We need a low-profile steering servo for our 1/10 race cars. The new body shells sit lower and an ordinary servo no longer fits under them. Drivers also complain about stripped teeth and vague steering. Plan on 20,000 a year and about 20 euros works cost, lead and plug included. We're a small gear and moulding shop: our finest hob is module 0.3, and we can't grind a bore under 3 mm.

On 6 V it should give 0.9 N m at stall and hold a steady 1.5 kg pull on a 20 mm horn. Unloaded, it should swing 60 degrees in 0.15 s or less. The steering uses 60 degrees each way, and a bad signal must not let the servo wreck its own insides. I want less than 1.2 degrees of free play at the horn. The car has a spring in its steering link, so crashes push back with no more than the stall torque. Tracks are dry but dusty, so no water rating is needed.

Keep it within 62 mm long over the mounting, 22 wide and 36 high to the top of the output, and under 50 g. It screws down with M3 screws on a 49 x 10 mm pattern, onto mounts whose top faces are 21 mm above the chassis plate. It must take the horns people already own: 23-tooth spline, 5.9 mm across, M3 centre screw. The receiver has three 0.64 mm square pins at 2.54 mm with the supply in the middle. It gives 4.8 to 6 V and pulses of 1 to 2 ms.

The designer's answer:

**Torque and speed leave a narrow ratio**

The worst steering load is stall: 0.9 N m, or 45 N on a 20 mm horn. The steady load is a third of that. Height is the scarce dimension, so I start with the motor.

A brushed can 15.5 mm across and 12 mm long gives 6.5 mN m at stall on 6 V and idles at 16,500 rpm. A coreless or brushless motor would be livelier, but it would eat too much of a 20 euro unit. I stand the motor upright. Lying down it would take 15.5 mm of height instead of 12, and it would need a right-angle mesh. A 20 mm can in the same stack would put the spline's top at 40.5 mm, over the limit of 36.

With 65% efficiency assumed, the torque needs a ratio of at least 0.9 / (0.0065 x 0.65) = 213. The speed allows at most 16,500 x 6 / 400 = 247.5. I take 50/9 x 53/11 x 37/11 x 31/13 = 215. That gives 0.91 N m and 461 degrees per second, or 0.13 s for 60 degrees.

Three meshes would save a gear. But with 31/13 at the output, the other two would need about 9.5:1 each. An 11-tooth pinion then wants a 104-tooth wheel, 31 mm across even at module 0.3. The case is 18 mm wide inside, so I use four meshes, and no wheel is over 16.3 mm.

**A motor pinion where a pin should stand**

All axes lie on the centre line. From the middle of the case, the output is at -10.75, a centre pin at 0.4, the motor at 9.25 and a second pin at 10.0. The first and third gears turn separately on the centre pin, which saves a shaft.

The second pin is only 0.75 mm from the motor's axis, so it can't reach the deck. Standing it beside the motor pinion would need at least 2.7 mm of offset. The second wheel, 8.13 mm in radius, would then run through the end wall or a side wall. So the deck grows a hood over the motor pinion, open towards the first wheel, and the pin stands in the hood's top. The second wheel is a bell that covers the hood with 0.3 mm all round.

**Teeth that survive a stall**

At stall the output teeth carry 0.91 / 0.00775 = 117 N. Across 2.8 mm of face at module 0.5, with a form factor of 0.35, the roots see about 240 MPa. Acetal would strip, so the loaded gears are steel. The first mesh carries only 4.8 N, so its pinion and wheel are brass, which is quick to cut. It uses module 0.3, our finest hob.

The three pinions on the pins are 42CrMo4, turned, hobbed and hardened. Part of each pinion's teeth is turned down and pressed into a toothed hole broached in its wheel. The teeth themselves key the joint. The second wheel is cut from bar sold at 30 HRC, and the third wheel is hardened to 48 HRC. I estimate that flank pressure at stall leaves only 7 to 12% in hand on the steel wheels. That has to be proved on test.

The output gear is one piece of 420 stainless: wheel, stop dog, journal and spline. Turned from bar it would waste most of a 17 mm blank, and the dog would still need milling. At 20,000 a year metal injection moulding pays, because spline, dog and pockets come out of the mould. The gear teeth, the thread and the bearing seats are then machined.

**Where play reaches the horn**

Play far from the output is divided down. A clearance of 0.03 mm at the first gear shows as about 0.03 degrees at the horn, while 0.025 mm at the third gear shows as about 0.27. So I spend the accuracy on the third gear. Its bore is 3 mm, the smallest we can grind, and it runs on a ground 2.975 mm barrel of the centre pin. The first and second pinions have reamed 2 mm bores on 1.97 mm pins.

The output runs in two 6 x 10 mm ball bearings with centres 7.35 mm apart. A shielded one sits under the roof, and an open one sits inside the wheel on a tower of the deck. The calculated 0.91 N m makes the horn's pull 46 N. With that at the spline's top, the upper bearing takes 83 N from the horn and 30 N from the teeth, 113 N in all. When the two forces oppose each other, the lower takes 37 + 95 = 132 N. Each is rated at 218 N static. Plain bushes would be cheaper, but their clearance would go straight to the horn.

A 5 kilohm potentiometer under the deck reads the output. A magnet and chip would not wear, but the board lies on the floor, far below the output, and a second board costs money. The potentiometer's flatted shaft comes up through the tower into an acetal coupler pressed into the output gear. Four ribs in the coupler stand 0.08 mm closer than the flats, so the sensor adds no play.

For bad signals there are hard stops at 90 degrees each way. The potentiometer turns 220 degrees, so the stops act first. The dog meets lugs in the upper case with about 160 N over 1.4 x 1.9 mm, roughly 60 MPa. The controller is to end 5 degrees short of them.

**A case in three layers**

The case is three mouldings in PBT-GF30. I estimate them at 12 g. In aluminium they would be about 21 g, which takes the servo from 44 to 53 g, and they would need machining. The middle case carries motor, potentiometer, tower and hood on one deck. Its core pins reach into tower and hood from below, so the mould needs no slides. The upper case holds the upper bearing, the pin ends and the mounting tabs, and its parting line steps up under each tab. The seams lap with 0.05 mm of play.

The tabs are 2.2 mm thick with 4.5 mm holes on 49 x 10. If one tab took the whole tilt of the horn load, each half would see about 57 N at 4.1 mm, or 34 MPa.

**Wires and assembly**

One board covers the floor and hangs on the motor's two soldered tags. A pressboard washer keeps the can off its copper. The three-wire lead leaves under the output end through a rubber grommet squeezed in its notch. The potentiometer's wires lie in a loop, so they can be soldered with the board beside the case.

The motor, with its pinion on, goes up into the middle case and is screwed from above; the potentiometer follows. Then come the first gear, both pins, the second gear and the output. The third gear goes on last, because its wheel overhangs the output's. The upper case closes over them. Insulator, board, grommet and bottom cover follow from below. Four 1.7 x 22 screws clamp all three case parts, so removing them opens both the gears and the board. Taking the motor out also means lifting the third and second gears off its screws and unsoldering two tags.

**Check against the brief**

- Stall torque: 0.91 N m calculated against 0.9. There is almost no margin, it rests on the assumed efficiency, and it leaves out the volts lost in lead and bridge, where a loss of 0.05 V already takes it below 0.9. To be tested; if it falls short, the motor needs a stronger winding.
- Speed: 0.13 s calculated against 0.15, at full speed throughout. The run-up from rest has to be worked out from the rotor's inertia. To be tested.
- Steady 1.5 kg: the motor draws about 0.63 A and heats with 0.63² x 3.2 = 1.3 W. Temperature and gear life are to be tested.
- Free play: nominal plays add up to about 0.96 degrees against 1.2, without tolerances, tilt or wind-up. The worst-case sum still has to be done. To be tested.
- Travel: met, with stops at 90 degrees each way against the 60 used.
- Bad signal: the stops' faces see 60 MPa at a stall, but the lugs' bending and shear aren't worked out. Running into them at full speed adds the rotor's momentum, and that blow must be calculated for lugs and teeth. To be tested.
- Crash loads: up to the stall torque, with only the 7 to 12% in hand on the steel flanks. To be tested.
- Size: met, at 55 x 20 x 32.5 mm against 62 x 22 x 36.
- Seat height: met. The tabs' undersides are 20.1 mm above the base, which leaves 0.9 mm over the plate.
- Mass: estimated at 44 g against 50. To be weighed.
- Horn, screw pattern and receiver pins: met, with 23 teeth on 5.9 mm, M3, 49 x 10 mm and 2.54 mm pitch. The 4.5 mm holes leave an M3 screw 0.75 mm of play all round, so it needs a washer and a firm clamp.
- Supply and pulses: the board has its own 3.3 V regulator, and reading the pulses is up to the processor's program. To be tested.
- Cost: not costed against the 20 euros; parts and machining have to be priced before release. The brushed motor, potentiometer, moulded case, brass first mesh and moulded output gear serve it.

Weak spots still open:
- The last mesh depends on moulded centres, which must be tuned on the first shots.
- A long stall puts 11 W into the motor, so the processor's program must cut the drive. That program is no part of this design, so the cut-off has still to be shown.
- Seams and shaft have no gasket, only laps and a shielded bearing against dust. Whether they keep it out isn't shown; a run in track dust must settle it.
- The grommet's nose reaches 2.8 mm out under one tab. The mounts' shape there must be asked for; if they leave no room, the lead's exit has to move.

design.py (build123d, millimetres) builds the pieces and their assembly, and ends with product, the parts list, where each made piece names the folder of its shop programs. Its other words: bodies: what moves as one, the first standing still; joins: how the copies of a body hold; joints: a tree, each at 0 in the pose drawn; stops: copies that meet at the end of a range; couples: gears, screws, belts and cables; cables: drawn only; order: each copy with the way it comes from, and how far; show: about six seconds of the product at work; yearly: how many are made in a year; spec: the ratings, loads, sizes and flows of such a product; drives: what moves each axis; tools: tool points with their payload. Part 1 of 2:

FILE: design.py
"""Low-profile digital steering servo with a metal gear train."""
import math

from build123d import *


# ---- Case, outside. Heights count from the underside; the three case parts share that origin.
CASE_L, CASE_W, CASE_H = 40.5, 20, 29
CORNER_R = 1
LOWER_SEAM, UPPER_SEAM = 5.5, 14.2
SEAM_BREAK = 0.1
DRAFT, CORE_DRAFT, SHUT_DRAFT = 0.5, 0.75, 3
FOOT_H, FOOT_IN = 1.6, 0.5  # chamfer round the bottom cover
SHOULDER_Z, SHOULDER_R = 27, 0.25
CROWN_L, CROWN_W, CROWN_R, CROWN_SLOPE, CROWN_BLEND = 36.2, 19, 1.2, 12, 0.15
RECESS_X, RECESS_L, RECESS_W, RECESS_R, RECESS_DEPTH = 9.2, 14.4, 16, 0.7, 0.4
LABEL_T, LABEL_MARGIN = 0.2, 0.1
TAB_SPAN, TAB_W, TAB_Z, TAB_T, TAB_R = 55, 17.2, 20.1, 2.2, 1
MOUNT_D, MOUNT_PITCH_X, MOUNT_PITCH_Y = 4.5, 49, 10  # servo mount for 49 x 10 chassis posts
NOTCH_R, NOTCH_DEPTH = 2.8, 1
OPENING_D, OPENING_BREAK = 6.2, 0.1

# ---- Gear train: module, teeth of pinion and wheel, profile shifts of pinion and wheel, backlash taken off each gear's teeth
MESH_1 = (0.3, 9, 50, 0.35, -0.35, 0.02)
MESH_2 = (0.3, 11, 53, 0.4, -0.4, 0.02)
MESH_3 = (0.4, 11, 37, 0.4, -0.4, 0.02)
MESH_4 = (0.5, 13, 31, 0.5, -0.2, 0.01)  # spread, so that the third wheel clears the output's collar
PRESSURE_ANGLE = 20


def pinion_of(mesh):
    return mesh[0], mesh[1], mesh[3], mesh[5]


def wheel_of(mesh):
    return mesh[0], mesh[2], mesh[4], mesh[5]


def centres(mesh):
    return mesh[0] * ((mesh[1] + mesh[2]) / 2 + mesh[3] + mesh[4])


def ratio(mesh):
    return mesh[2] / mesh[1]


def tip_d(gear):
    module, teeth, shift, _ = gear
    return module * (teeth + 2 + 2 * shift)


def root_d(gear):
    module, teeth, shift, _ = gear
    return module * (teeth - 2.5 + 2 * shift)


# ---- Axes along the centre line
OUTPUT_FROM_END = 9.5
OUTPUT_X = OUTPUT_FROM_END - CASE_L / 2
CENTRE_X = OUTPUT_X + centres(MESH_4)
SECOND_X = CENTRE_X + centres(MESH_2)
MOTOR_X = CENTRE_X + centres(MESH_1)
TRAVEL, STOP_MARGIN = 90, 5  # each way to the hard stops, and how far short of them the controller ends

# ---- Case, inside
WALL, COVER_WALL, FLOOR, DECK_T = 1, 0.9, 0.8, 1.2
LAP_PLAY, TONGUE_T, TONGUE_H, LEAD_IN = 0.05, 0.9, 1.2, 0.3
NOOK_R, ROOT_R = 0.5, 0.3  # inside corners: upright, and at floors and ceilings
DECK_Z = 14.5
DECK_TOP = DECK_Z + DECK_T
LEDGE_Z, CEILING_Z, BOSS_Z, RIB_Z = 25.8, 27.7, 25.1, 26.1
ATTIC_L, ATTIC_W, ATTIC_CORNER = 33.6, 16.4, 2.3
RIB_T, BRIDGE_W = 0.9, 7
SCREW_INSET = 2.5
SCREW_X, SCREW_Y = CASE_L / 2 - SCREW_INSET, CASE_W / 2 - SCREW_INSET
SCREW_D, SCREW_L, SCREW_HEAD_D, SCREW_HEAD_H, SCREW_PITCH = 1.7, 22, 3, 0.9, 0.5
SCREW_SEAT_Z, SCREW_FREE_D, SCREW_PILOT_D, SCREW_POCKET_D = 1.6, 1.9, 1.45, 3.2
PILOT_Z, PILOT_END_Z = 19, 25.6
UPPER_CORNER, NECK_CORNER, MIDDLE_CORNER, COVER_CORNER = 1.8, 2.7, 2, 2.4  # from a screw's axis to the wall round it
NECK_Z = UPPER_SEAM - WALL

# ---- Pins, bushes and bearings
PIN_D, CENTRE_PIN_L, SECOND_PIN_L = 2, 12, 8
PIN_PLAY, PIN_END_PLAY, PIN_CHAMFER = 0.03, 0.3, 0.2
GEAR_PIN_D = PIN_D - PIN_PLAY  # runs greased in the reamed bores of the first and second pinions, which are hardened afterwards
# The third gear's play reaches the spline most, so its bore is ground and runs on a ground barrel of the centre pin.
# The play leaves room for what the bore closes when the wheel is pressed on
THIRD_BORE, BARREL_PLAY, BARREL_Z, BARREL_L = 3, 0.025, 19.7, 5
BARREL_D = THIRD_BORE - BARREL_PLAY
BUSH_D, BUSH_L, BUSH_PRESS, BUSH_PROUD, BUSH_BOSS_D = 3.5, 1.2, 0.04, 0.1, 5.6
BUSH_BORE = GEAR_PIN_D + 0.005  # locates the centre pin
LOWER_BUSH_Z, UPPER_BUSH_Z = 15.2, BOSS_Z - BUSH_PROUD
SECOND_PIN_Z, SECOND_BOSS_D = 18.8, 4.4
HOOD_D, HOOD_ROOF_Z, HOOD_TOP_Z, HOOD_GAP = 6.6, 18, 20.5, 0.2
# Bore, outside, width of the shielded MR106ZZ under the shaft opening and the open MR106 inside the wheel.
# Each is rated 218 N static; at stall with a 20 mm horn they carry up to 113 and 132 N
UPPER_BEARING, LOWER_BEARING = (6, 10, 3), (6, 10, 2.5)
RING_T, RING_RELIEF, SEAT_WALL = 0.55, 0.1, 1.1
CASE_SEAT_PRESS, SEAT_PRESS = 0.03, 0.005  # the outer rings are pressed into the upper case and into the wheel's ground M6 seat
JOURNAL_PLAY, SPIGOT_PLAY = 0.005, 0.01  # the inner rings slide onto the ground g5 journal and onto the tower
OUTPUT_END_PLAY = 0.2  # half at each bearing; closing the case never preloads them
UNIT_PLAY = 0.02  # between the fixed and the moving part of a bought unit
TOWER_D, TOWER_BORE, PILOT_PLAY = 7, 3.3, 0.02
GUSSET_R, GUSSET_H = 6.5, 2
STOP_W, STOP_R, STOP_H = 2, 6.7, 2.2  # the dog on the output wheel: width, reach and height
LUG_Y, LUG_Z, LUG_L, LUG_GAP = 4.5, 22.7, 3.5, 0.1
LUG_CORE_Y, LUG_CORE_D = 7.9, 1.6

# ---- Gears: where each lower face lies, and its length. Both pins leave their gears 0.3 of end play
MOTOR_PINION_Z, MOTOR_PINION_L, MOTOR_PINION_PRESS = 15.9, 1.8, 0.01
MOTOR_PINION_ENTRY_D, MOTOR_PINION_ENTRY_L = 1.1, 0.8  # guides the shaft and keeps the pressing force low
PINION_1_Z, PINION_1_L = 16.45, 3.1
WHEEL_1_Z, WHEEL_1_T = 16.55, 0.9
WHEEL_2_Z, WHEEL_2_T, BELL_D, BELL_H, BELL_BORE, BELL_DEPTH = 17.9, 1.2, 9.5, 4.3, 7.2, 2.8
PINION_2_Z, PINION_2_L = 20.55, 4.3
PINION_3_Z, PINION_3_L = 19.6, 5.2
WHEEL_3_Z, WHEEL_3_T = 22.8, 1.8
STUB_1_D, STUB_2_D, STUB_3_D = 3.6, 4.8, 6.8  # turned-down teeth that key each pinion into its wheel
# How tight a wheel's toothed hole is across the stub, and at the ends of each straight flank.
# The first two wheels yield to the teeth; the hardened third grips their tips, and only touches their curved flanks in the middle
SOFT_WHEEL_FIT, HARD_WHEEL_FIT = (0.03, 0.01), (0.02, -0.01)
STUB_1_L = WHEEL_1_Z + WHEEL_1_T - PINION_1_Z
STUB_2_L = WHEEL_2_Z + BELL_H - PINION_2_Z
STUB_3_L = PINION_3_Z + PINION_3_L - WHEEL_3_Z
EDGE_BREAK = 0.1

# ---- Output gear
OUTPUT_Z, OUTPUT_T, COLLAR_D = 18, 4.4, 6.5
COLLAR_TOP = BOSS_Z - OUTPUT_END_PLAY / 2
JOURNAL_D = UPPER_BEARING[0] - JOURNAL_PLAY
SPLINE_TOP, SPLINE_Z, SPLINE_D, SPLINE_TEETH = 32.5, 28.4, 5.9, 23  # 23-tooth servo horn spline
SPLINE_ROOT_D, SPLINE_LAND, SPLINE_FACE_D, SPLINE_CHAMFER = 5.2, 0.1, 5, 0.6
HORN_THREAD, HORN_PITCH, HORN_DEPTH, HORN_DRILL, HORN_DRILL_DEPTH, HORN_SINK_D = 3, 0.5, 5, 2.5, 6.5, 3.3  # M3 horn screw
DRILL_POINT = HORN_DRILL / 2 / math.tan(math.radians(118 / 2))

# ---- Coupler: pressed into the output gear, it grips the flats of the potentiometer's shaft between four ribs
COUPLER_Z, COUPLER_H = OUTPUT_Z + LOWER_BEARING[2] + RING_RELIEF, 3
SLOT_L, SLOT_W, SLOT_R, COUPLER_WALL, COUPLER_PRESS = 3.2, 2.2, 0.5, 0.8, 0.08
GRIP_PITCH, GRIP_R, GRIP_PRESS = 1.5, 0.3, 0.08  # the ribs stand GRIP_PRESS closer than the flats are apart

# ---- Motor: a short can of the kind that is wound to order for servos
MOTOR_D, MOTOR_L, MOTOR_BOSS_D, MOTOR_BOSS_H, MOTOR_SHAFT_D = 15.5, 12, 4.4, 1, 1
MOTOR_SCREW_D, MOTOR_SCREW_L, MOTOR_SCREW_PCD, MOTOR_SCREW_FREE, MOTOR_THREAD_DEPTH = 1.6, 3, 11, 1.8, 2.5
MOTOR_TAG_PITCH, MOTOR_TAG_W, MOTOR_TAG_T, MOTOR_TAG_L, MOTOR_TAIL_D, MOTOR_TAIL_H = 11, 1.2, 0.3, 1.4, 4, 0.6
MOTOR_SCREW_HEAD_D, MOTOR_SCREW_HEAD_H = 3.2, 1.3  # ISO 7045
MOTOR_EDGE_R, MOTOR_PLAY, CRADLE_H = 0.6, 0.1, 5
MOTOR_RPM, MOTOR_STALL, MOTOR_AMPS, VOLTS, EFFICIENCY = 16500, 0.0065, 1.9, 6, 0.65

# ---- Potentiometer
POT_W, POT_H, POT_R, POT_BUSH_D, POT_BUSH_H, POT_SHAFT_D = 10, 4.5, 1.5, 4, 1, 3
POT_FLATS, POT_FLAT_Z, POT_SHAFT_TOP, POT_PLAY, POT_POCKET_R, POT_FRAME_H = 2, 20.2, 23.3, 0.1, 1, 3
POT_RIB_PITCH, POT_RIB_R, POT_RIB_PRESS = 6, 0.4, 0.08  # crush ribs in the pocket keep its body from turning
POT_TAG_PITCH, POT_TAG_Y, POT_TAG_W, POT_TAG_T, POT_TAG_L = 2.5, 4.4, 0.9, 0.3, 1.5
CLAMP_X = OUTPUT_X + POT_W / 2 + 2.1
CLAMP_D, CLAMP_L, CLAMP_PITCH, CLAMP_HEAD_D, CLAMP_HEAD_H, CLAMP_FLANGE_D = 2, 5, 0.6, 3.5, 1.4, 6.5
CLAMP_PILOT_D, CLAMP_BOSS_D, CLAMP_GAP = 1.7, 4.2, 0.2  # the boss ends short, so that the head always bears on the potentiometer

# ---- Board
BOARD_T, BOARD_L, BOARD_W, BOARD_CORNER, BOARD_R = 0.8, 36.4, 17.4, 2.7, 0.3
INSULATOR_T = 0.25
BOARD_TOP = DECK_Z - MOTOR_L - INSULATOR_T
BOARD_Z = BOARD_TOP - BOARD_T
BOARD_TAIL_HOLE, BOARD_TAG_HOLE, LEAD_HOLE, POT_HOLE = 4.5, 1.5, 0.9, 0.6
LEAD_PAD_X, LEAD_PAD_PITCH, POT_PAD_Y = -14.8, 2, 7
REST_X, REST_L, REST_W, REST_PLAY = -10, 2.4, 1.2, 0.2  # the board hangs on the motor; rests and fingers only bound its free end

# ---- Lead, grommet and plug
WIRE_D, POT_WIRE_D = 1.4, 0.6
LOOP_Y, LOOP_SHIFT, LOOP_HIGH, LOOP_LOW = -4, 3.2, 6.5, 4.5  # slack in the potentiometer's wires
NECK_W, NECK_H, NECK_SQUEEZE, LEAD_SQUEEZE = 6.2, 3, 0.4, 0.2  # the notch, and what the rubber gives in it and round the lead
LEAD_Z = LOWER_SEAM - NECK_H / 2
FLANGE_W, FLANGE_T, FLANGE_H, ANCHOR_W, NOSE_L, NOSE_W, NOSE_H = 7.6, 0.8, 4.2, 8.6, 2.8, 6.2, 3.2
PLUG_X, PLUG_Y = 31.8, 13.4
PLUG_L, PLUG_W, PLUG_H, PLUG_PITCH, PLUG_BEVEL = 13.4, 7.3, 2.4, 2.54, 0.4  # three-way servo plug for 0.64 square pins
CELL_W, CELL_H, PLUG_FRONT, PIN_HOLE, FUNNEL = 1.8, 1.8, 0.8, 0.9, 1.5
LATCH_X, WINDOW_X, WINDOW_L, LATCH_W = 3.7, 7, 1.5, 1.5
KEY_X, KEY_L, KEY_W, KEY_T, KEY_DROP = 2.7, 10.6, 1, 0.9, 0.15
CONTACT_W, CONTACT_T, CRIMP_X, HEADER_PIN = 1.7, 0.2, 2, 0.64


# ---- Outlines
def slope(height, angle=DRAFT):
    return height * math.tan(math.radians(angle))


def notched(length, width, corner, radius=NOOK_R):
    """A rectangle whose corners give way to the screws by corner."""
    with BuildSketch() as outline:
        Rectangle(length, width)
        with GridLocations(2 * (SCREW_X + corner), 2 * (SCREW_Y + corner), 2, 2):
            RectangleRounded(4 * corner, 4 * corner, corner, mode=Mode.SUBTRACT)
        fillet([v for v in outline.vertices() if min(length / 2 - abs(v.X), width / 2 - abs(v.Y)) < 1e-6], radius)
    return outline.sketch


def room(wall, corner, z0, z1):
    """The two end sections of a drafted room, which is widest at z0."""
    return [level(z) * notched(CASE_L - 2 * (wall + lean), CASE_W - 2 * (wall + lean), corner + lean) for z, lean in ((z0, 0), (z1, slope(abs(z1 - z0), CORE_DRAFT)))]


def polar(radius, angle):
    return radius * math.cos(angle), radius * math.sin(angle)


def half_tooth(gear, radius):
    """Half the angle that an involute tooth spans at a radius."""
    module, teeth, shift, backlash = gear
    pressure = math.radians(PRESSURE_ANGLE)
    base = module * teeth / 2 * math.cos(pressure)
    thickness = module * (math.pi / 2 + 2 * shift * math.tan(pressure)) - backlash
    local = math.acos(min(base / radius, 1))
    return thickness / (module * teeth) + math.tan(pressure) - pressure - math.tan(local) + local


def gear_outline(gear):
    """Involute teeth, the first on +X."""
    module, teeth, *_ = gear
    root, tip, pitch = root_d(gear) / 2, tip_d(gear) / 2, 2 * math.pi / teeth
    start = max(root, module * teeth / 2 * math.cos(math.radians(PRESSURE_ANGLE)))
    start = start if start - root > module / 10 else root
    radii = [start + (tip - start) * (k / 4) ** 1.5 for k in range(5)]
    with BuildSketch() as outline:
        with BuildLine():
            for k in range(teeth):
                at, foot = k * pitch, half_tooth(gear, start)
                rising, falling = ([polar(r, at + side * half_tooth(gear, r)) for r in radii] for side in (-1, 1))
                if start > root:
                    Line(polar(root, at - foot), rising[0])
                    Line(falling[0], polar(root, at + foot))
                Spline(*rising)
                ThreePointArc(rising[-1], polar(tip, at), falling[-1])
                Spline(*falling)
                ThreePointArc(polar(root, at + foot), polar(root, at + pitch / 2), polar(root, at + pitch - foot))
        make_face()
    return outline.sketch


def socket_points(pinion, stub_d, fit=SOFT_WHEEL_FIT):
    """Corners of the toothed hole that grips a pinion's turned-down teeth."""
    module, teeth, *_ = pinion
    tip_press, flank_press = fit
    root, inner, outer = root_d(pinion) / 2 + 0.1 * module, root_d(pinion) / 2 + 0.45 * module, (stub_d - tip_press) / 2
    gap = math.pi / teeth - 0.3 * module / root
    foot, head = (half_tooth(pinion, r) - flank_press / r for r in (inner, outer))
    corners = [(root, -gap), (inner, -foot), (outer, -head), (outer, 0), (outer, head), (inner, foot), (root, gap)]
    return [polar(r, 2 * math.pi * k / teeth + a) for k in range(teeth) for r, a in corners]


def spline_points():
    pitch, land = 2 * math.pi / SPLINE_TEETH, SPLINE_LAND / SPLINE_D
    corners = [(SPLINE_D / 2, -land), (SPLINE_D / 2, land), (SPLINE_ROOT_D / 2, pitch / 2 - land), (SPLINE_ROOT_D / 2, pitch / 2 + land)]
    return [polar(r, k * pitch + a) for k in range(SPLINE_TEETH) for r, a in corners]


def stop_outline():
    """The dog on the output wheel, which points to -X at neutral."""
    with BuildSketch() as outline:
        with Locations((-STOP_R, 0)):
            RectangleRounded(STOP_R - COLLAR_D / 2 + 2 * ROOT_R, STOP_W, ROOT_R, align=(Align.MIN, Align.CENTER))
    return outline.sketch


def coupler_outline(wall):
    with BuildSketch() as outline:
        RectangleRounded(SLOT_L + 2 * wall, SLOT_W + 2 * wall, SLOT_R + wall)
    return outline.sketch


def coupler_funnel(z, wall, depth):
    """The two end sections of a lead-in at 45 degrees, whose mouth lies at z."""
    return [level(z + step) * coupler_outline(wall - step) for step in (0, depth)]


def level(z):
    return Plane.XY.offset(z)


def edges_at(part, z):
    return part.edges().filter_by(Plane.XY).filter_by_position(Axis.Z, z - 1e-3, z + 1e-3)


def face_at(part, z):
    return part.faces().filter_by(Plane.XY).filter_by_position(Axis.Z, z - 1e-3, z + 1e-3).sort_by(SortBy.AREA)[-1]


UP = (Align.CENTER, Align.CENTER, Align.MIN)
DOWN = (Align.CENTER, Align.CENTER, Align.MAX)


def screw_places():
    return GridLocations(2 * SCREW_X, 2 * SCREW_Y, 2, 2)


# ---- Case
def make_upper_case():
    with BuildPart() as case:
        # Skirt, shoulder and crown
        with BuildSketch(level(UPPER_SEAM)):
            RectangleRounded(CASE_L, CASE_W, CORNER_R)
        extrude(amount=SHOULDER_Z - UPPER_SEAM, taper=DRAFT)
        chamfer(edges_at(case, UPPER_SEAM), SEAM_BREAK)
        fillet(edges_at(case, SHOULDER_Z), SHOULDER_R)
        with BuildSketch(level(SHOULDER_Z)):
            RectangleRounded(CROWN_L, CROWN_W, CROWN_R)
        extrude(amount=CASE_H - SHOULDER_Z, taper=CROWN_SLOPE)
        fillet(face_at(case, SHOULDER_Z).inner_wires()[0].edges(), CROWN_BLEND)
        with BuildSketch(level(CASE_H)):
            with Locations((RECESS_X, 0)):
                RectangleRounded(RECESS_L, RECESS_W, RECESS_R)
        extrude(amount=-RECESS_DEPTH, mode=Mode.SUBTRACT)

        # Mounting tabs; the wall under each is drafted the other way
        with BuildSketch(level(TAB_Z)):
            RectangleRounded(TAB_SPAN, TAB_W, TAB_R)
            with GridLocations(MOUNT_PITCH_X, MOUNT_PITCH_Y, 2, 2):
                Circle(MOUNT_D / 2, mode=Mode.SUBTRACT)
            with GridLocations(TAB_SPAN + 2 * (NOTCH_R - NOTCH_DEPTH), 0, 2, 1):
                Circle(NOTCH_R, mode=Mode.SUBTRACT)
        extrude(amount=TAB_T)
        under_tab = TAB_Z - UPPER_SEAM - SEAM_BREAK
        with BuildSketch(level(TAB_Z - under_tab)):
            Rectangle(CASE_L + SEAM_BREAK / 2, TAB_W + 2 * slope(under_tab, SHUT_DRAFT))
        with BuildSketch(level(TAB_Z)):
            Rectangle(CASE_L + SEAM_BREAK / 2 + 2 * slope(under_tab), TAB_W)
        loft()

        # Gear room
        with BuildPart(mode=Mode.SUBTRACT) as gear_room:
            loft(room(WALL, UPPER_CORNER, UPPER_SEAM, LEDGE_Z), ruled=True)
            fillet(edges_at(gear_room, LEDGE_Z), ROOT_R)
        with BuildPart(mode=Mode.SUBTRACT) as attic:
            extrude(level(LEDGE_Z) * notched(ATTIC_L, ATTIC_W, ATTIC_CORNER), amount=CEILING_Z - LEDGE_Z)
            fillet(edges_at(attic, CEILING_Z), ROOT_R)

        # Bosses for the bearing and both pins, tied by ribs
        _, outside, width = UPPER_BEARING
        with BuildSketch(level(BOSS_Z)):
            with Locations((OUTPUT_X, 0)):
                Circle(outside / 2 + SEAT_WALL)
                Rectangle(ATTIC_L / 2 + OUTPUT_X + LEAD_IN, BRIDGE_W, align=(Align.MAX, Align.CENTER))
            with Locations((CENTRE_X, 0)):
                Circle(BUSH_BOSS_D / 2)
            with Locations((SECOND_X, 0)):
                Circle(SECOND_BOSS_D / 2)
        extrude(amount=CEILING_Z - BOSS_Z)
        with BuildSketch(level(RIB_Z)):
            with Locations((CENTRE_X, 0), (SECOND_X, 0)):
                Rectangle(RIB_T, ATTIC_W + WALL)
            with Locations((OUTPUT_X, 0)):
                Rectangle(SECOND_X - OUTPUT_X, RIB_T, align=(Align.MIN, Align.CENTER))
        extrude(amount=CEILING_Z - RIB_Z)

        # Bearing seat and shaft opening
        with BuildSketch(Plane.XZ.shift_origin((OUTPUT_X, 0, 0))):
            bore, seat, relief, opening = (outside - CASE_SEAT_PRESS) / 2, BOSS_Z + width, outside / 2 - RING_T, OPENING_D / 2
            Polygon((0, BOSS_Z), (bore + LEAD_IN, BOSS_Z), (bore, BOSS_Z + LEAD_IN), (bore, seat), (relief, seat), (relief, seat + RING_RELIEF),
                    (opening, seat + RING_RELIEF), (opening, CASE_H - OPENING_BREAK), (opening + OPENING_BREAK, CASE_H), (0, CASE_H), align=None)
        revolve(axis=Axis((OUTPUT_X, 0, 0), (0, 0, 1)), mode=Mode.SUBTRACT)

        # Stop lugs: cored blocks against the side walls that meet the dog flat on and let the bearing pass
        with BuildSketch(level(LUG_Z)):
            with Locations((OUTPUT_X + (STOP_W + LUG_L) / 2, 0)):
                Rectangle(LUG_L, CASE_W - 2 * WALL)
                Rectangle(LUG_L, 2 * LUG_Y, mode=Mode.SUBTRACT)
            with Locations((OUTPUT_X, 0)):
                Circle(outside / 2 + LUG_GAP, mode=Mode.SUBTRACT)
        extrude(amount=CEILING_Z - LUG_Z, taper=-DRAFT)
        with Locations((OUTPUT_X + (STOP_W + LUG_L) / 2, 0, LUG_Z)), GridLocations(0, 2 * LUG_CORE_Y, 1, 2):
            Cone(LUG_CORE_D / 2, LUG_CORE_D / 2 - slope(LEDGE_Z - LUG_Z), LEDGE_Z - LUG_Z, align=UP, mode=Mode.SUBTRACT)

        # Seats for the bush and the second pin
        with Locations((CENTRE_X, 0, BOSS_Z)):
            Cylinder((BUSH_D - BUSH_PRESS) / 2, BUSH_L - BUSH_PROUD, align=UP, mode=Mode.SUBTRACT)
            Cylinder(PIN_D / 2 + LAP_PLAY, LOWER_BUSH_Z + CENTRE_PIN_L + PIN_END_PLAY - BOSS_Z, align=UP, mode=Mode.SUBTRACT)
            Cone(BUSH_D / 2 + LEAD_IN / 2, BUSH_D / 2 - LEAD_IN / 2, LEAD_IN, align=UP, mode=Mode.SUBTRACT)
        with Locations((SECOND_X, 0, BOSS_Z)):
            Cylinder(GEAR_PIN_D / 2, SECOND_PIN_Z + SECOND_PIN_L + PIN_END_PLAY - BOSS_Z, align=UP, mode=Mode.SUBTRACT)
            Cone(GEAR_PIN_D / 2 + LEAD_IN, GEAR_PIN_D / 2, LEAD_IN, align=UP, mode=Mode.SUBTRACT)

        # Stepped holes for the case screws
        with Locations((0, 0, UPPER_SEAM)), screw_places():
            Cone(SCREW_FREE_D / 2 + slope(PILOT_Z - UPPER_SEAM), SCREW_FREE_D / 2, PILOT_Z - UPPER_SEAM - LEAD_IN, align=UP, mode=Mode.SUBTRACT)
        with Locations((0, 0, PILOT_Z)), screw_places():
            Cone(SCREW_FREE_D / 2, SCREW_PILOT_D / 2, LEAD_IN, align=DOWN, mode=Mode.SUBTRACT)
            Cylinder(SCREW_PILOT_D / 2, PILOT_END_Z - PILOT_Z, align=UP, mode=Mode.SUBTRACT)
    return case.part


def make_middle_case():
    tongue_z, lap, wheel_room = LOWER_SEAM - TONGUE_H, LAP_PLAY + TONGUE_T, tip_d(wheel_of(MESH_1)) / 2 + HOOD_GAP
    with BuildPart() as case:
        with BuildSketch(level(LOWER_SEAM)):
            RectangleRounded(CASE_L, CASE_W, CORNER_R)
        extrude(amount=UPPER_SEAM - LOWER_SEAM, taper=DRAFT)
        chamfer(edges_at(case, LOWER_SEAM) + edges_at(case, UPPER_SEAM), SEAM_BREAK)

        # The deck laps into the upper case, the tongue into the bottom cover
        loft(room(WALL + LAP_PLAY, UPPER_CORNER + LAP_PLAY, UPPER_SEAM, DECK_TOP), ruled=True)
        chamfer(edges_at(case, DECK_TOP), LEAD_IN)
        with BuildSketch(level(tongue_z)):
            Rectangle(2 * (SCREW_X - COVER_CORNER - NOOK_R), CASE_W - 2 * (COVER_WALL + LAP_PLAY))
            Rectangle(CASE_L - 2 * (COVER_WALL + LAP_PLAY), 2 * (SCREW_Y - COVER_CORNER - NOOK_R))
        extrude(amount=TONGUE_H)
        chamfer(edges_at(case, tongue_z), LEAD_IN)
        with Locations((0, 0, tongue_z)):
            Box(CASE_L - 2 * (COVER_WALL + lap), CASE_W - 2 * (COVER_WALL + lap), TONGUE_H, align=UP, mode=Mode.SUBTRACT)
        with Locations((-CASE_L / 2, 0, LOWER_SEAM)):
            Box(2 * (COVER_WALL + lap + LEAD_IN), 2 * (SCREW_Y - COVER_CORNER), TONGUE_H, align=DOWN, mode=Mode.SUBTRACT)

        # Room for motor and potentiometer
        loft(room(COVER_WALL + lap, MIDDLE_CORNER, LOWER_SEAM, NECK_Z), ruled=True, mode=Mode.SUBTRACT)
        with BuildPart(mode=Mode.SUBTRACT) as neck:
            loft(room(COVER_WALL + lap + slope(NECK_Z - LOWER_SEAM, CORE_DRAFT), NECK_CORNER, NECK_Z, DECK_Z), ruled=True)
            fillet(edges_at(neck, DECK_Z), ROOT_R)

        # Fingers over the board's free end
        with BuildSketch(level(BOARD_TOP + REST_PLAY)):
            with Locations((REST_X, 0)), GridLocations(0, CASE_W - 2 * (COVER_WALL + LAP_PLAY) - TONGUE_T, 1, 2):
                Rectangle(REST_L, TONGUE_T)
        extrude(amount=tongue_z + LEAD_IN - BOARD_TOP - REST_PLAY)

        # Motor cradle
        with BuildSketch(level(DECK_Z - CRADLE_H)):
            with Locations((MOTOR_X, 0)):
                Circle(MOTOR_D / 2 + MOTOR_PLAY + RIB_T)
                Circle(MOTOR_D / 2 + MOTOR_PLAY, mode=Mode.SUBTRACT)
                Rectangle(MOTOR_D + 2 * WALL, CASE_W - 2 * WALL, align=(Align.MAX, Align.CENTER), mode=Mode.INTERSECT)
        extrude(amount=CRADLE_H, taper=-DRAFT)

        # Potentiometer pocket, its crush ribs and its clamp boss
        with BuildSketch(level(DECK_Z - POT_FRAME_H)):
            with Locations((OUTPUT_X, 0)):
                Rectangle(POT_W + POT_PLAY + 2 * RIB_T, POT_W + POT_PLAY + 2 * RIB_T)
        extrude(amount=POT_FRAME_H)
        clamp_z = DECK_Z - POT_H + CLAMP_GAP
        with BuildSketch(level(clamp_z)):
            with Locations((CLAMP_X, 0)):
                Circle(CLAMP_BOSS_D / 2)
        extrude(amount=DECK_Z - clamp_z, taper=-DRAFT)
        with BuildSketch(level(DECK_Z)):
            with Locations((OUTPUT_X, 0)):
                RectangleRounded(POT_W + POT_PLAY, POT_W + POT_PLAY, POT_POCKET_R)
        extrude(amount=-POT_H, taper=-DRAFT, mode=Mode.SUBTRACT)
        with Locations((OUTPUT_X, 0, DECK_Z)), GridLocations(POT_RIB_PITCH, POT_W - POT_RIB_PRESS + 2 * POT_RIB_R, 2, 2):
            Cone(POT_RIB_R - POT_RIB_PRESS, POT_RIB_R, POT_FRAME_H - LEAD_IN, align=DOWN)
        with Locations((CLAMP_X, 0, clamp_z)):
            Cylinder(CLAMP_PILOT_D / 2, DECK_TOP - clamp_z, align=UP, mode=Mode.SUBTRACT)
            Cone(CLAMP_D / 2, CLAMP_D / 2 - LEAD_IN, LEAD_IN, align=UP, mode=Mode.SUBTRACT)

        # Tower for the lower bearing, relieved for the first wheel, with three gussets
        bore, _, width = LOWER_BEARING
        spigot, shoulder, top = (bore - SPIGOT_PLAY) / 2, OUTPUT_Z - OUTPUT_END_PLAY / 2, OUTPUT_Z + width - PIN_END_PLAY
        output_axis = Axis((OUTPUT_X, 0, 0), (0, 0, 1))
        with BuildSketch(Plane.XZ.shift_origin((OUTPUT_X, 0, 0))):
            Polygon((0, DECK_TOP), (TOWER_D / 2 + slope(shoulder - DECK_TOP), DECK_TOP), (TOWER_D / 2, shoulder), (spigot, shoulder), (spigot, top - LEAD_IN), (spigot - LEAD_IN, top), (0, top), align=None)
        revolve(axis=output_axis)
        with Locations((CENTRE_X, 0, DECK_TOP)):
            Cone(wheel_room, wheel_room + slope(shoulder - DECK_TOP), shoulder - DECK_TOP, align=UP, mode=Mode.SUBTRACT)
        for x, y in ((0, 1), (-1, 0), (0, -1)):
            with BuildSketch(Plane((OUTPUT_X, 0, 0), x_dir=(x, y, 0), z_dir=(y, -x, 0))):
                Polygon((0, DECK_TOP), (GUSSET_R, DECK_TOP), (TOWER_D / 2 - LEAD_IN, DECK_TOP + GUSSET_H), (0, DECK_TOP + GUSSET_H), align=None)
            extrude(amount=RIB_T / 2, both=True)
        with BuildSketch(Plane.XZ.shift_origin((OUTPUT_X, 0, 0))):
            seat, step = POT_BUSH_D / 2 + PILOT_PLAY, DECK_Z + POT_BUSH_H + PIN_END_PLAY
            Polygon((0, DECK_Z), (seat + LEAD_IN, DECK_Z), (seat, DECK_Z + LEAD_IN), (seat, step), (TOWER_BORE / 2 + slope(top - step), step + LEAD_IN), (TOWER_BORE / 2, top), (0, top), align=None)
        revolve(axis=output_axis, mode=Mode.SUBTRACT)

        # Hood over the motor pinion; it carries the second pin
        with BuildSketch(level(DECK_TOP)):
            with Locations((SECOND_X, 0)):
                Circle(HOOD_D / 2)
            with Locations((CENTRE_X, 0)):
                Circle(wheel_room, mode=Mode.SUBTRACT)
        extrude(amount=HOOD_TOP_Z - DECK_TOP, taper=DRAFT)
        with BuildSketch(Plane.XZ.shift_origin((MOTOR_X, 0, 0))):
            seat = MOTOR_BOSS_D / 2 + PILOT_PLAY
            Polygon((0, DECK_Z), (seat + LEAD_IN, DECK_Z), (seat, DECK_Z + LEAD_IN), (seat, DECK_TOP), (seat - slope(HOOD_ROOF_Z - DECK_TOP, SHUT_DRAFT), HOOD_ROOF_Z), (0, HOOD_ROOF_Z), align=None)
        revolve(axis=Axis((MOTOR_X, 0, 0), (0, 0, 1)), mode=Mode.SUBTRACT)
        with Locations((SECOND_X, 0, HOOD_TOP_Z)):
            Cylinder(GEAR_PIN_D / 2, HOOD_TOP_Z - SECOND_PIN_Z, align=DOWN, mode=Mode.SUBTRACT)
            Cone(GEAR_PIN_D / 2, GEAR_PIN_D / 2 + LEAD_IN / 2, LEAD_IN, align=DOWN, mode=Mode.SUBTRACT)

        # Seat for the lower bush
        boss_top = LOWER_BUSH_Z + BUSH_L - BUSH_PROUD
        with Locations((CENTRE_X, 0, DECK_TOP)):
            Cylinder(BUSH_BOSS_D / 2, boss_top - DECK_TOP, align=UP)
        with Locations((CENTRE_X, 0, boss_top)):
            Cylinder((BUSH_D - BUSH_PRESS) / 2, boss_top - LOWER_BUSH_Z, align=DOWN, mode=Mode.SUBTRACT)
            Cone(BUSH_D / 2 - LEAD_IN / 2, BUSH_D / 2 + LEAD_IN / 2, LEAD_IN, align=DOWN, mode=Mode.SUBTRACT)

        # Screw holes
        with Locations((MOTOR_X, 0, DECK_TOP)), GridLocations(0, MOTOR_SCREW_PCD, 1, 2):
            Cylinder(MOTOR_SCREW_FREE / 2, DECK_T, align=DOWN, mode=Mode.SUBTRACT)
        with Locations((0, 0, LOWER_SEAM)), screw_places():
            Cone(SCREW_FREE_D / 2 + slope(UPPER_SEAM - LOWER_SEAM), SCREW_FREE_D / 2, UPPER_SEAM - LOWER_SEAM, align=UP, mode=Mode.SUBTRACT)
    return case.part


def make_bottom_cover():
    with BuildPart() as cover:
        with BuildSketch(level(LOWER_SEAM)):
            RectangleRounded(CASE_L, CASE_W, CORNER_R)
        extrude(amount=FOOT_H - LOWER_SEAM, taper=DRAFT)
        extrude(face_at(cover, FOOT_H), amount=FOOT_H, taper=math.degrees(math.atan2(FOOT_IN, FOOT_H)))
        chamfer(edges_at(cover, LOWER_SEAM), SEAM_BREAK)

        # Room for the board, its rests and the lead's notch
        with BuildPart(mode=Mode.SUBTRACT) as tray:
            loft(room(COVER_WALL, COVER_CORNER, LOWER_SEAM, FLOOR), ruled=True)
            fillet(edges_at(tray, FLOOR), ROOT_R)
        with BuildSketch(level(FLOOR)):
            with Locations((REST_X, 0)), GridLocations(0, CASE_W - COVER_WALL - REST_W - LEAD_IN, 1, 2):
                Rectangle(REST_L, REST_W)
        extrude(amount=BOARD_Z - REST_PLAY - FLOOR)
        with Locations((-CASE_L / 2, 0, LOWER_SEAM)):
            Box(4 * COVER_WALL, NECK_W, NECK_H, align=DOWN, mode=Mode.SUBTRACT)

        # Screw holes with pockets for the heads
        with screw_places():
            Cylinder(SCREW_POCKET_D / 2, SCREW_SEAT_Z, align=UP, mode=Mode.SUBTRACT)
        with Locations((0, 0, SCREW_SEAT_Z)), screw_places():
            Cone(SCREW_FREE_D / 2, SCREW_FREE_D / 2 + slope(LOWER_SEAM - SCREW_SEAT_Z), LOWER_SEAM - SCREW_SEAT_Z, align=UP, mode=Mode.SUBTRACT)
    return cover.part


def make_label():
    with BuildPart() as label:
        with BuildSketch():
            RectangleRounded(RECESS_L - 2 * LABEL_MARGIN, RECESS_W - 2 * LABEL_MARGIN, RECESS_R)
        extrude(amount=LABEL_T)
    return label.part


def make_grommet():
    # The lead runs along X; the origin is on the lead's axis, at the case's outer face
    with BuildPart() as grommet:
        with BuildSketch(Plane.YZ):
            RectangleRounded(FLANGE_W, FLANGE_H, FLANGE_T)
        with BuildSketch(Plane.YZ.offset(-NOSE_L)):
            RectangleRounded(NOSE_W, NOSE_H, NOSE_H / 2 - LEAD_IN)
        loft()
        with BuildSketch(Plane.YZ):
            Rectangle(NECK_W + NECK_SQUEEZE, NECK_H + NECK_SQUEEZE)
        extrude(amount=COVER_WALL + LAP_PLAY)
        with BuildSketch(Plane.YZ.offset(COVER_WALL + LAP_PLAY)):
            with Locations((0, -FLANGE_H / 2)):
                RectangleRounded(ANCHOR_W, (FLANGE_H + NECK_H + NECK_SQUEEZE) / 2, LEAD_IN, align=(Align.CENTER, Align.MIN))
        extrude(amount=FLANGE_T)
        with BuildSketch(Plane.YZ.offset(-NOSE_L)):
            SlotOverall(3 * WIRE_D - LEAD_SQUEEZE, WIRE_D - LEAD_SQUEEZE)
        extrude(amount=NOSE_L + COVER_WALL + LAP_PLAY + FLANGE_T, mode=Mode.SUBTRACT)
    return grommet.part


# ---- Gears
def pinion_profile(gear, length, stub_d, stub_l):
    """Radius and height round a pinion's blank, from the stub's end."""
    tip, stub = tip_d(gear) / 2, stub_d / 2
    return [(stub - 2 * EDGE_BREAK, 0), (stub, 2 * EDGE_BREAK), (stub, stub_l), (tip, stub_l), (tip, length - EDGE_BREAK), (tip - EDGE_BREAK, length)]


def stub_pinion(gear, length, stub_d, stub_l, bore_d=PIN_D):
    with BuildPart() as pinion:
        with BuildSketch(Plane.XZ):
            bore = bore_d / 2
            Polygon((bore, EDGE_BREAK), (bore + EDGE_BREAK, 0), *pinion_profile(gear, length, stub_d, stub_l), (bore + EDGE_BREAK, length), (bore, length - EDGE_BREAK), align=None)
        revolve(axis=Axis.Z)
        extrude(gear_outline(gear), amount=length, mode=Mode.INTERSECT)
    return pinion.part


def flat_wheel(gear, thickness, pinion, stub_d, fit=SOFT_WHEEL_FIT):
    with BuildPart() as wheel:
        extrude(gear_outline(gear), amount=thickness)
        with BuildSketch():
            Polygon(*socket_points(pinion, stub_d, fit), align=None)
        extrude(amount=thickness, mode=Mode.SUBTRACT)
    return wheel.part


def make_motor_pinion():
    with BuildPart() as pinion:
        extrude(gear_outline(pinion_of(MESH_1)), amount=MOTOR_PINION_L)
        Hole((MOTOR_SHAFT_D - MOTOR_PINION_PRESS) / 2)
        Cylinder(MOTOR_PINION_ENTRY_D / 2, MOTOR_PINION_ENTRY_L, align=UP, mode=Mode.SUBTRACT)
        Cone(MOTOR_PINION_ENTRY_D / 2 + EDGE_BREAK, MOTOR_PINION_ENTRY_D / 2, EDGE_BREAK, align=UP, mode=Mode.SUBTRACT)
    return pinion.part


def make_pinion_1():
    return stub_pinion(pinion_of(MESH_2), PINION_1_L, STUB_1_D, STUB_1_L)


def make_pinion_2():
    return stub_pinion(pinion_of(MESH_3), PINION_2_L, STUB_2_D, STUB_2_L)


def make_pinion_3():
    return stub_pinion(pinion_of(MESH_4), PINION_3_L, STUB_3_D, STUB_3_L, THIRD_BORE)


def make_wheel_1():
    return flat_wheel(wheel_of(MESH_1), WHEEL_1_T, pinion_of(MESH_2), STUB_1_D)


def make_wheel_2():
    with BuildPart() as wheel:
        Cylinder(BELL_D / 2, BELL_H, align=UP)
        chamfer(edges_at(wheel, BELL_H), LEAD_IN)
        extrude(gear_outline(wheel_of(MESH_2)), amount=WHEEL_2_T)
        Cylinder(BELL_BORE / 2, BELL_DEPTH, align=UP, mode=Mode.SUBTRACT)
        with BuildSketch():
            Polygon(*socket_points(pinion_of(MESH_3), STUB_2_D), align=None)
        extrude(amount=BELL_H, mode=Mode.SUBTRACT)
    return wheel.part


def make_wheel_3():
    return flat_wheel(wheel_of(MESH_3), WHEEL_3_T, pinion_of(MESH_4), STUB_3_D, HARD_WHEEL_FIT)


def output_profile():
    """Radius and height of the shaft above the wheel: collar, bearing journal, spline."""
    collar, journal, spline = COLLAR_D / 2, JOURNAL_D / 2, SPLINE_D / 2
    shoulder, start, top = COLLAR_TOP - OUTPUT_Z, SPLINE_Z - OUTPUT_Z, SPLINE_TOP - OUTPUT_Z
    return [(collar, OUTPUT_T), (collar, shoulder), (journal, shoulder), (journal, start - LEAD_IN), (spline, start), (spline, top - SPLINE_CHAMFER), (SPLINE_FACE_D / 2, top)]


def make_output_gear():
    top = SPLINE_TOP - OUTPUT_Z
    _, outside, width = LOWER_BEARING
    with BuildPart() as gear:
        with BuildSketch(Plane.XZ):
            Polygon((0, OUTPUT_T), *output_profile(), (0, top), align=None)
        revolve(axis=Axis.Z)
        with BuildSketch(level(top)):
            Circle(SPLINE_D)
            Polygon(*spline_points(), align=None, mode=Mode.SUBTRACT)
        extrude(amount=SPLINE_Z - SPLINE_TOP, mode=Mode.SUBTRACT)
        extrude(gear_outline(wheel_of(MESH_4)), amount=OUTPUT_T)
        extrude(level(OUTPUT_T) * stop_outline(), amount=STOP_H, taper=DRAFT)

        # Thread for the horn screw
        with BuildSketch(Plane.XZ):
            thread, core, drilled = HORN_THREAD / 2, HORN_DRILL / 2, top - HORN_DRILL_DEPTH
            Polygon((0, top), (HORN_SINK_D / 2, top), (thread, top - HORN_SINK_D / 2 + thread), (thread, top - HORN_DEPTH), (core, top - HORN_DEPTH), (core, drilled), (0, drilled - DRILL_POINT), align=None)
        revolve(axis=Axis.Z, mode=Mode.SUBTRACT)

        # Seat of the lower bearing and pocket for the coupler
        with BuildSketch(Plane.XZ):
            seat, relief = (outside - SEAT_PRESS) / 2, outside / 2 - RING_T
            Polygon((0, 0), (seat + LEAD_IN / 2, 0), (seat, LEAD_IN), (seat, width), (relief, width), (relief, width + RING_RELIEF), (0, width + RING_RELIEF), align=None)
        revolve(axis=Axis.Z, mode=Mode.SUBTRACT)
        extrude(level(COUPLER_Z - OUTPUT_Z) * coupler_outline(COUPLER_WALL - COUPLER_PRESS / 2), amount=COUPLER_H, mode=Mode.SUBTRACT)
        loft(coupler_funnel(COUPLER_Z - OUTPUT_Z, COUPLER_WALL + LEAD_IN, 2 * LEAD_IN), ruled=True, mode=Mode.SUBTRACT)
    return gear.part


def make_coupler():
    # The shaft enters at z = 0, through a funnel that turns its flats into line
    with BuildPart() as coupler:
        extrude(coupler_outline(COUPLER_WALL), amount=COUPLER_H)
        chamfer(edges_at(coupler, COUPLER_H), LEAD_IN)
        with BuildSketch():
            add(coupler_outline(0))
            with GridLocations(GRIP_PITCH, POT_FLATS - GRIP_PRESS + 2 * GRIP_R, 2, 2):
                Circle(GRIP_R, mode=Mode.SUBTRACT)
        extrude(amount=COUPLER_H, mode=Mode.SUBTRACT)
        loft(coupler_funnel(0, LEAD_IN, 2 * LEAD_IN), ruled=True, mode=Mode.SUBTRACT)
    return coupler.part


def make_centre_pin():
    with BuildPart() as pin:
        Cylinder(GEAR_PIN_D / 2, CENTRE_PIN_L, align=UP)
        chamfer(pin.edges().filter_by(GeomType.CIRCLE), PIN_CHAMFER)
        with Locations((0, 0, BARREL_Z - LOWER_BUSH_Z)):
            Cylinder(BARREL_D / 2, BARREL_L, align=UP)
        chamfer(pin.edges().filter_by(GeomType.CIRCLE).group_by(SortBy.RADIUS)[-1], PIN_CHAMFER)
    return pin.part


def make_second_pin():
    with BuildPart() as pin:
        Cylinder(GEAR_PIN_D / 2, SECOND_PIN_L, align=UP)
        chamfer(pin.edges().filter_by(GeomType.CIRCLE), PIN_CHAMFER)
    return pin.part


def make_bush():
    # Its upper face takes the gears' thrust. The outside is knurled, and drawn plain
    with BuildPart() as bush:
        Cylinder(BUSH_D / 2, BUSH_L, align=UP)
        chamfer(bush.edges().filter_by(GeomType.CIRCLE), EDGE_BREAK)
        Hole(BUSH_BORE / 2)
        chamfer(edges_at(bush, BUSH_L).sort_by(SortBy.RADIUS)[0], EDGE_BREAK)
    return bush.part


# ---- Board
LEAD_PADS = [(LEAD_PAD_X, k * LEAD_PAD_PITCH) for k in (1, 0, -1)]  # ground, supply, signal
POT_PADS = [(OUTPUT_X + k * POT_TAG_PITCH, POT_PAD_Y) for k in (-1, 0, 1)]  # ground, wiper, 3.3 V
MOTOR_PADS = [(MOTOR_X, k * MOTOR_TAG_PITCH / 2) for k in (1, -1)]


def make_board():
    with BuildPart() as board:
        with BuildSketch():
            add(notched(BOARD_L, BOARD_W, BOARD_CORNER, BOARD_R))
            for places, d in (([(MOTOR_X, 0)], BOARD_TAIL_HOLE), (MOTOR_PADS, BOARD_TAG_HOLE), (LEAD_PADS, LEAD_HOLE), (POT_PADS, POT_HOLE)):
                with Locations(*places):
                    Circle(d / 2, mode=Mode.SUBTRACT)
        extrude(amount=BOARD_T)
    return board.part


def make_insulator():
    # A washer of electrical pressboard, which keeps the motor's can off the board's copper
    with BuildPart() as washer:
        with BuildSketch():
            Circle(MOTOR_D / 2)
            Circle(BOARD_TAIL_HOLE / 2, mode=Mode.SUBTRACT)
            with GridLocations(0, MOTOR_TAG_PITCH, 1, 2):
                Circle(BOARD_TAG_HOLE / 2, mode=Mode.SUBTRACT)
        extrude(amount=INSULATOR_T)
    return washer.part


# ---- Bought parts
def make_motor():
    # The front face lies on z = 0
    with BuildPart() as motor:
        Cylinder(MOTOR_D / 2, MOTOR_L, align=DOWN)
        fillet(edges_at(motor, 0), MOTOR_EDGE_R)
        Cylinder(MOTOR_BOSS_D / 2, MOTOR_BOSS_H, align=UP)
        with Locations((0, 0, -MOTOR_L)):
            Cylinder(MOTOR_TAIL_D / 2, MOTOR_TAIL_H, align=DOWN)
            with GridLocations(0, MOTOR_TAG_PITCH, 1, 2):
                Box(MOTOR_TAG_W, MOTOR_TAG_T, MOTOR_TAG_L, align=DOWN)
        with Locations((0, 0, MOTOR_BOSS_H)):
            Cylinder(MOTOR_SHAFT_D / 2 + UNIT_PLAY, MOTOR_BOSS_H + MOTOR_L + MOTOR_TAIL_H, align=DOWN, mode=Mode.SUBTRACT)
        with GridLocations(0, MOTOR_SCREW_PCD, 1, 2):
            Cylinder(MOTOR_SCREW_D / 2, MOTOR_THREAD_DEPTH, align=DOWN, mode=Mode.SUBTRACT)
    return motor.part


def make_motor_shaft():
    # Its rear end lies open, and rests on the anvil while the pinion is pressed on
    with BuildPart() as shaft:
        with Locations((0, 0, -MOTOR_L - MOTOR_TAIL_H)):
            Cylinder(MOTOR_SHAFT_D / 2, MOTOR_TAIL_H + MOTOR_L + MOTOR_PINION_Z + MOTOR_PINION_L - DECK_Z, align=UP)
        chamfer(shaft.edges().filter_by(GeomType.CIRCLE), EDGE_BREAK)
    return shaft.part


def make_potentiometer():
    # The mounting face lies on z = 0
    with BuildPart() as pot:
        with BuildSketch():
            RectangleRounded(POT_W, POT_W, POT_R)
        extrude(amount=-POT_H)
        Cylinder(POT_BUSH_D / 2, POT_BUSH_H, align=UP)
        with Locations((0, POT_TAG_Y, -POT_H)), GridLocations(POT_TAG_PITCH, 0, 3, 1):
            Box(POT_TAG_W, POT_TAG_T, POT_TAG_L, align=DOWN)
        with Locations((0, 0, POT_BUSH_H)):
            Cylinder(POT_SHAFT_D / 2 + UNIT_PLAY, POT_H, align=DOWN, mode=Mode.SUBTRACT)
    return pot.part


def make_potentiometer_shaft():
    # Moulded in nylon, it bends by what the coupler runs out
    with BuildPart() as shaft:
        with Locations((0, 0, POT_BUSH_H - POT_H)):
            Cylinder(POT_SHAFT_D / 2, POT_SHAFT_TOP - DECK_Z + POT_H - POT_BUSH_H, align=UP)
        with Locations((0, 0, POT_FLAT_Z - DECK_Z)), GridLocations(0, POT_FLATS + POT_SHAFT_D, 1, 2):
            Box(POT_SHAFT_D, POT_SHAFT_D, POT_H, align=UP, mode=Mode.SUBTRACT)
        chamfer(edges_at(shaft, POT_SHAFT_TOP - DECK_Z), LEAD_IN)
    return shaft.part


def make_bearing_ring(size, inner):
    # Balls, cage and shields are drawn as one band on the inner ring
    bore, outside, width = size
    track = outside / 2 - RING_T
    with BuildPart() as ring:
        with BuildSketch(Plane.XZ):
            if inner:
                edge, face = bore / 2, bore / 2 + RING_T
                Polygon((edge, EDGE_BREAK), (edge + EDGE_BREAK, 0), (face, 0), (face, LEAD_IN), (track - UNIT_PLAY, LEAD_IN), (track - UNIT_PLAY, width - LEAD_IN),
                        (face, width - LEAD_IN), (face, width), (edge + EDGE_BREAK, width), (edge, width - EDGE_BREAK), align=None)
            else:
                edge = outside / 2
                Polygon((track, 0), (edge - EDGE_BREAK, 0), (edge, EDGE_BREAK), (edge, width - EDGE_BREAK), (edge - EDGE_BREAK, width), (track, width), align=None)
        revolve(axis=Axis.Z)
    return ring.part


def make_screw(d, length, head_d, head_h, flange_d=0):
    # A cross-recessed pan head screw; the head bears on z = 0
    with BuildPart() as screw:
        Cylinder(head_d / 2, head_h, align=UP)
        fillet(edges_at(screw, head_h), head_h / 2)
        if flange_d:
            Cylinder(flange_d / 2, head_h / 3, align=UP)
        Cylinder(d / 2, length, align=DOWN)
        chamfer(edges_at(screw, -length), d / 8)
        with BuildSketch(level(head_h)):
            Rectangle(0.6 * head_d, d / 4)
            Rectangle(d / 4, 0.6 * head_d)
        extrude(amount=-0.7 * head_h, mode=Mode.SUBTRACT)
    return screw.part

def make_plug():
    """The wires enter at x = 0; the underside lies on z = 0."""
    with BuildPart() as plug:
        Box(PLUG_L, PLUG_W, PLUG_H, align=(Align.MIN, Align.CENTER, Align.MIN))
        chamfer(edges_at(plug, 0).filter_by(Axis.X), PLUG_BEVEL)
        with BuildSketch(level(PLUG_H - KEY_DROP)):
            y = PLUG_W / 2
            Polygon((KEY_X, y), (KEY_X + KEY_L, y), (KEY_X + KEY_L - KEY_W, y + KEY_W), (KEY_X + KEY_W, y + KEY_W), align=None)
        extrude(amount=-KEY_T)
        with BuildSketch(Plane.YZ):
            with Locations((0, PLUG_H / 2)), GridLocations(PLUG_PITCH, 0, 3, 1):
                Rectangle(CELL_W, CELL_H)
        extrude(amount=PLUG_L - PLUG_FRONT, mode=Mode.SUBTRACT)
        for amount, size, taper in ((PLUG_FRONT, PIN_HOLE, 0), ((FUNNEL - PIN_HOLE) / 2, FUNNEL, 45)):
            with BuildSketch(Plane.YZ.offset(PLUG_L)):
                with Locations((0, PLUG_H / 2)), GridLocations(PLUG_PITCH, 0, 3, 1):
                    Rectangle(size, size)
            extrude(amount=-amount, taper=taper, mode=Mode.SUBTRACT)

        # Window over the contacts, with three latches reaching into it
        with BuildSketch(level(PLUG_H)):
            with Locations((LATCH_X, 0)):
                Rectangle(WINDOW_X + WINDOW_L - LATCH_X, PLUG_W, align=(Align.MIN, Align.CENTER))
                with GridLocations(0, PLUG_PITCH, 1, 3):
                    Rectangle(WINDOW_X - LATCH_X, LATCH_W, align=(Align.MIN, Align.CENTER), mode=Mode.SUBTRACT)
        extrude(amount=-(PLUG_H - CELL_H) / 2 - KEY_DROP, mode=Mode.SUBTRACT)
        with BuildSketch(Plane.XZ) as barb:
            roof = (PLUG_H + CELL_H) / 2
            Polygon((WINDOW_X - WINDOW_L, roof), (WINDOW_X, roof - PLUG_BEVEL), (WINDOW_X, roof), align=None)
        for k in (-1, 0, 1):
            extrude(Pos(0, k * PLUG_PITCH) * barb.sketch, amount=LATCH_W / 2, both=True)
    return plug.part


def make_contact():
    """A crimp socket along X, in the plug's coordinates, about its own axis."""
    box_l = PLUG_L - PLUG_FRONT - WINDOW_X
    with BuildPart() as contact:
        with BuildSketch(Plane.YZ.offset(WINDOW_X)):
            with Locations((0, -CELL_H / 2)):
                Rectangle(CONTACT_W, CELL_H - CONTACT_W / 4, align=(Align.CENTER, Align.MIN))
            with Locations((0, CELL_H / 2 - CONTACT_W / 4)), GridLocations(CONTACT_W / 2 + UNIT_PLAY, 0, 2, 1):
                Circle(CONTACT_W / 4 - UNIT_PLAY)
            Rectangle(HEADER_PIN, HEADER_PIN, mode=Mode.SUBTRACT)
        extrude(amount=box_l)
        with Locations((CRIMP_X, 0, -CELL_H / 2)):
            Box(WINDOW_X - CRIMP_X, CONTACT_W / 2, CONTACT_T, align=(Align.MIN, Align.CENTER, Align.MIN))
        with BuildSketch(Plane.YZ.offset(CRIMP_X)):
            Circle(CELL_H / 2 - UNIT_PLAY)
            Circle(WIRE_D / 2, mode=Mode.SUBTRACT)
        extrude(amount=WIRE_D)
        with BuildSketch(Plane.YZ.offset(LATCH_X)):
            with Locations((0, CONTACT_T - CELL_H / 2)):
                RectangleRounded(WIRE_D, CELL_H / 2, LEAD_IN, align=(Align.CENTER, Align.MIN))
        extrude(amount=WINDOW_L)
    return contact.part


if __name__ == "__main__":
    bush, contact = make_bush(), make_contact()
    case_screw = make_screw(SCREW_D, SCREW_L, SCREW_HEAD_D, SCREW_HEAD_H)
    motor_screw = make_screw(MOTOR_SCREW_D, MOTOR_SCREW_L, MOTOR_SCREW_HEAD_D, MOTOR_SCREW_HEAD_H)
    FLIP = (180, 0, 0)
    assembly = Compound(children=[
        Location() * make_middle_case(),  # Middle case-1
        Location() * make_upper_case(),  # Upper case-1
        Location() * make_bottom_cover(),  # Bottom cover-1
        Location((RECESS_X, 0, CASE_H - RECESS_DEPTH)) * make_label(),  # Label-1
        Location((-CASE_L / 2, 0, LEAD_Z)) * make_grommet(),  # Grommet-1
        Location((OUTPUT_X, 0, OUTPUT_Z)) * make_output_gear(),  # Output gear-1
        Location((OUTPUT_X, 0, COUPLER_Z)) * make_coupler(),  # Coupler-1
        Location((OUTPUT_X, 0, BOSS_Z)) * make_bearing_ring(UPPER_BEARING, True),  # Upper bearing inner ring-1
        Location((OUTPUT_X, 0, BOSS_Z)) * make_bearing_ring(UPPER_BEARING, False),  # Upper bearing outer ring-1
        Location((OUTPUT_X, 0, OUTPUT_Z)) * make_bearing_ring(LOWER_BEARING, True),  # Lower bearing inner ring-1
        Location((OUTPUT_X, 0, OUTPUT_Z)) * make_bearing_ring(LOWER_BEARING, False),  # Lower bearing outer ring-1
        Location((CENTRE_X, 0, PINION_3_Z + PINION_3_L), FLIP) * make_pinion_3(),  # Third pinion-1
        Location((CENTRE_X, 0, WHEEL_3_Z)) * make_wheel_3(),  # Third wheel-1
        Location((SECOND_X, 0, PINION_2_Z)) * make_pinion_2(),  # Second pinion-1
        Location((SECOND_X, 0, WHEEL_2_Z)) * make_wheel_2(),  # Second wheel-1
        Location((CENTRE_X, 0, PINION_1_Z)) * make_pinion_1(),  # First pinion-1
        Location((CENTRE_X, 0, WHEEL_1_Z)) * make_wheel_1(),  # First wheel-1
        Location((MOTOR_X, 0, MOTOR_PINION_Z)) * make_motor_pinion(),  # Motor pinion-1
        Location((CENTRE_X, 0, LOWER_BUSH_Z)) * make_centre_pin(),  # Centre pin-1
        Location((SECOND_X, 0, SECOND_PIN_Z)) * make_second_pin(),  # Second pin-1
        Location((CENTRE_X, 0, LOWER_BUSH_Z)) * bush,  # Bush-1
        Location((CENTRE_X, 0, UPPER_BUSH_Z + BUSH_L), FLIP) * bush,  # Bush-2
        Location((MOTOR_X, 0, DECK_Z)) * make_motor(),  # Motor-1
        Location((MOTOR_X, 0, DECK_Z)) * make_motor_shaft(),  # Motor shaft-1
        *[Location((MOTOR_X, k * MOTOR_SCREW_PCD / 2, DECK_TOP)) * motor_screw for k in (-1, 1)],  # Motor screw
        Location((OUTPUT_X, 0, DECK_Z)) * make_potentiometer(),  # Potentiometer-1
        Location((OUTPUT_X, 0, DECK_Z)) * make_potentiometer_shaft(),  # Potentiometer shaft-1
        Location((CLAMP_X, 0, DECK_Z - POT_H), FLIP) * make_screw(CLAMP_D, CLAMP_L, CLAMP_HEAD_D, CLAMP_HEAD_H, CLAMP_FLANGE_D),  # Clamp screw-1
        Location((MOTOR_X, 0, BOARD_TOP)) * make_insulator(),  # Insulator-1
        Location((0, 0, BOARD_Z)) * make_board(),  # Board-1
        *[Location((i * SCREW_X, k * SCREW_Y, SCREW_SEAT_Z), FLIP) * case_screw for i in (-1, 1) for k in (-1, 1)],  # Case screw
        Location((PLUG_X, PLUG_Y, 0)) * make_plug(),  # Plug-1
        *[Location((PLUG_X, PLUG_Y + k * PLUG_PITCH, PLUG_H / 2)) * contact for k in (-1, 0, 1)],  # Contact
    ])

REDUCTION = ratio(MESH_1) * ratio(MESH_2) * ratio(MESH_3) * ratio(MESH_4)
HORN_R = 20
STALL_TORQUE = round(MOTOR_STALL * REDUCTION * EFFICIENCY, 2)
MOTOR = f"brushed DC servo motor {MOTOR_D} x {MOTOR_L}, shaft {MOTOR_SHAFT_D}, {VOLTS} V, {MOTOR_RPM} rpm, stall {MOTOR_STALL} N m at {MOTOR_AMPS} A, tags in an insulating end cap"
POT = "servo potentiometer 10 mm, 5k linear, 220 deg, flatted nylon shaft 3"
PLUG = f"servo lead plug for DC power and signal, {VOLTS} V 3 A, 3-way, {PLUG_PITCH} pitch, keyed, gold-plated crimp contacts"
CASE_PLASTIC = {"material": "PBT-GF30", "finish": "black plastic"}
GEAR_STEEL = {"material": "alloy steel 42CrMo4", "finish": "blackened steel"}
PIN_STEEL = {"material": "bearing steel 100Cr6", "finish": "ground steel"}
BRASS = {"material": "brass C360", "finish": "brass"}
Z = [0, 0, 1]


def bearing(size, name, grams):
    return {"bought": f"ball bearing {name} {size[0]} x {size[1]} x {size[2]}", "material": "bearing steel 100Cr6", "finish": "steel", "grams": grams}


def forming_screw(head, d, length, pitch, grams):
    return {"bought": f"thread-forming screw for plastics {d} x {length}, {head}, cross recess", "material": "steel", "finish": "zinc steel", "grams": grams,
            "threads": [{"male": True, "d": d, "pitch": -pitch, "from": [0, 0, 0], "to": [0, 0, -length]}]}
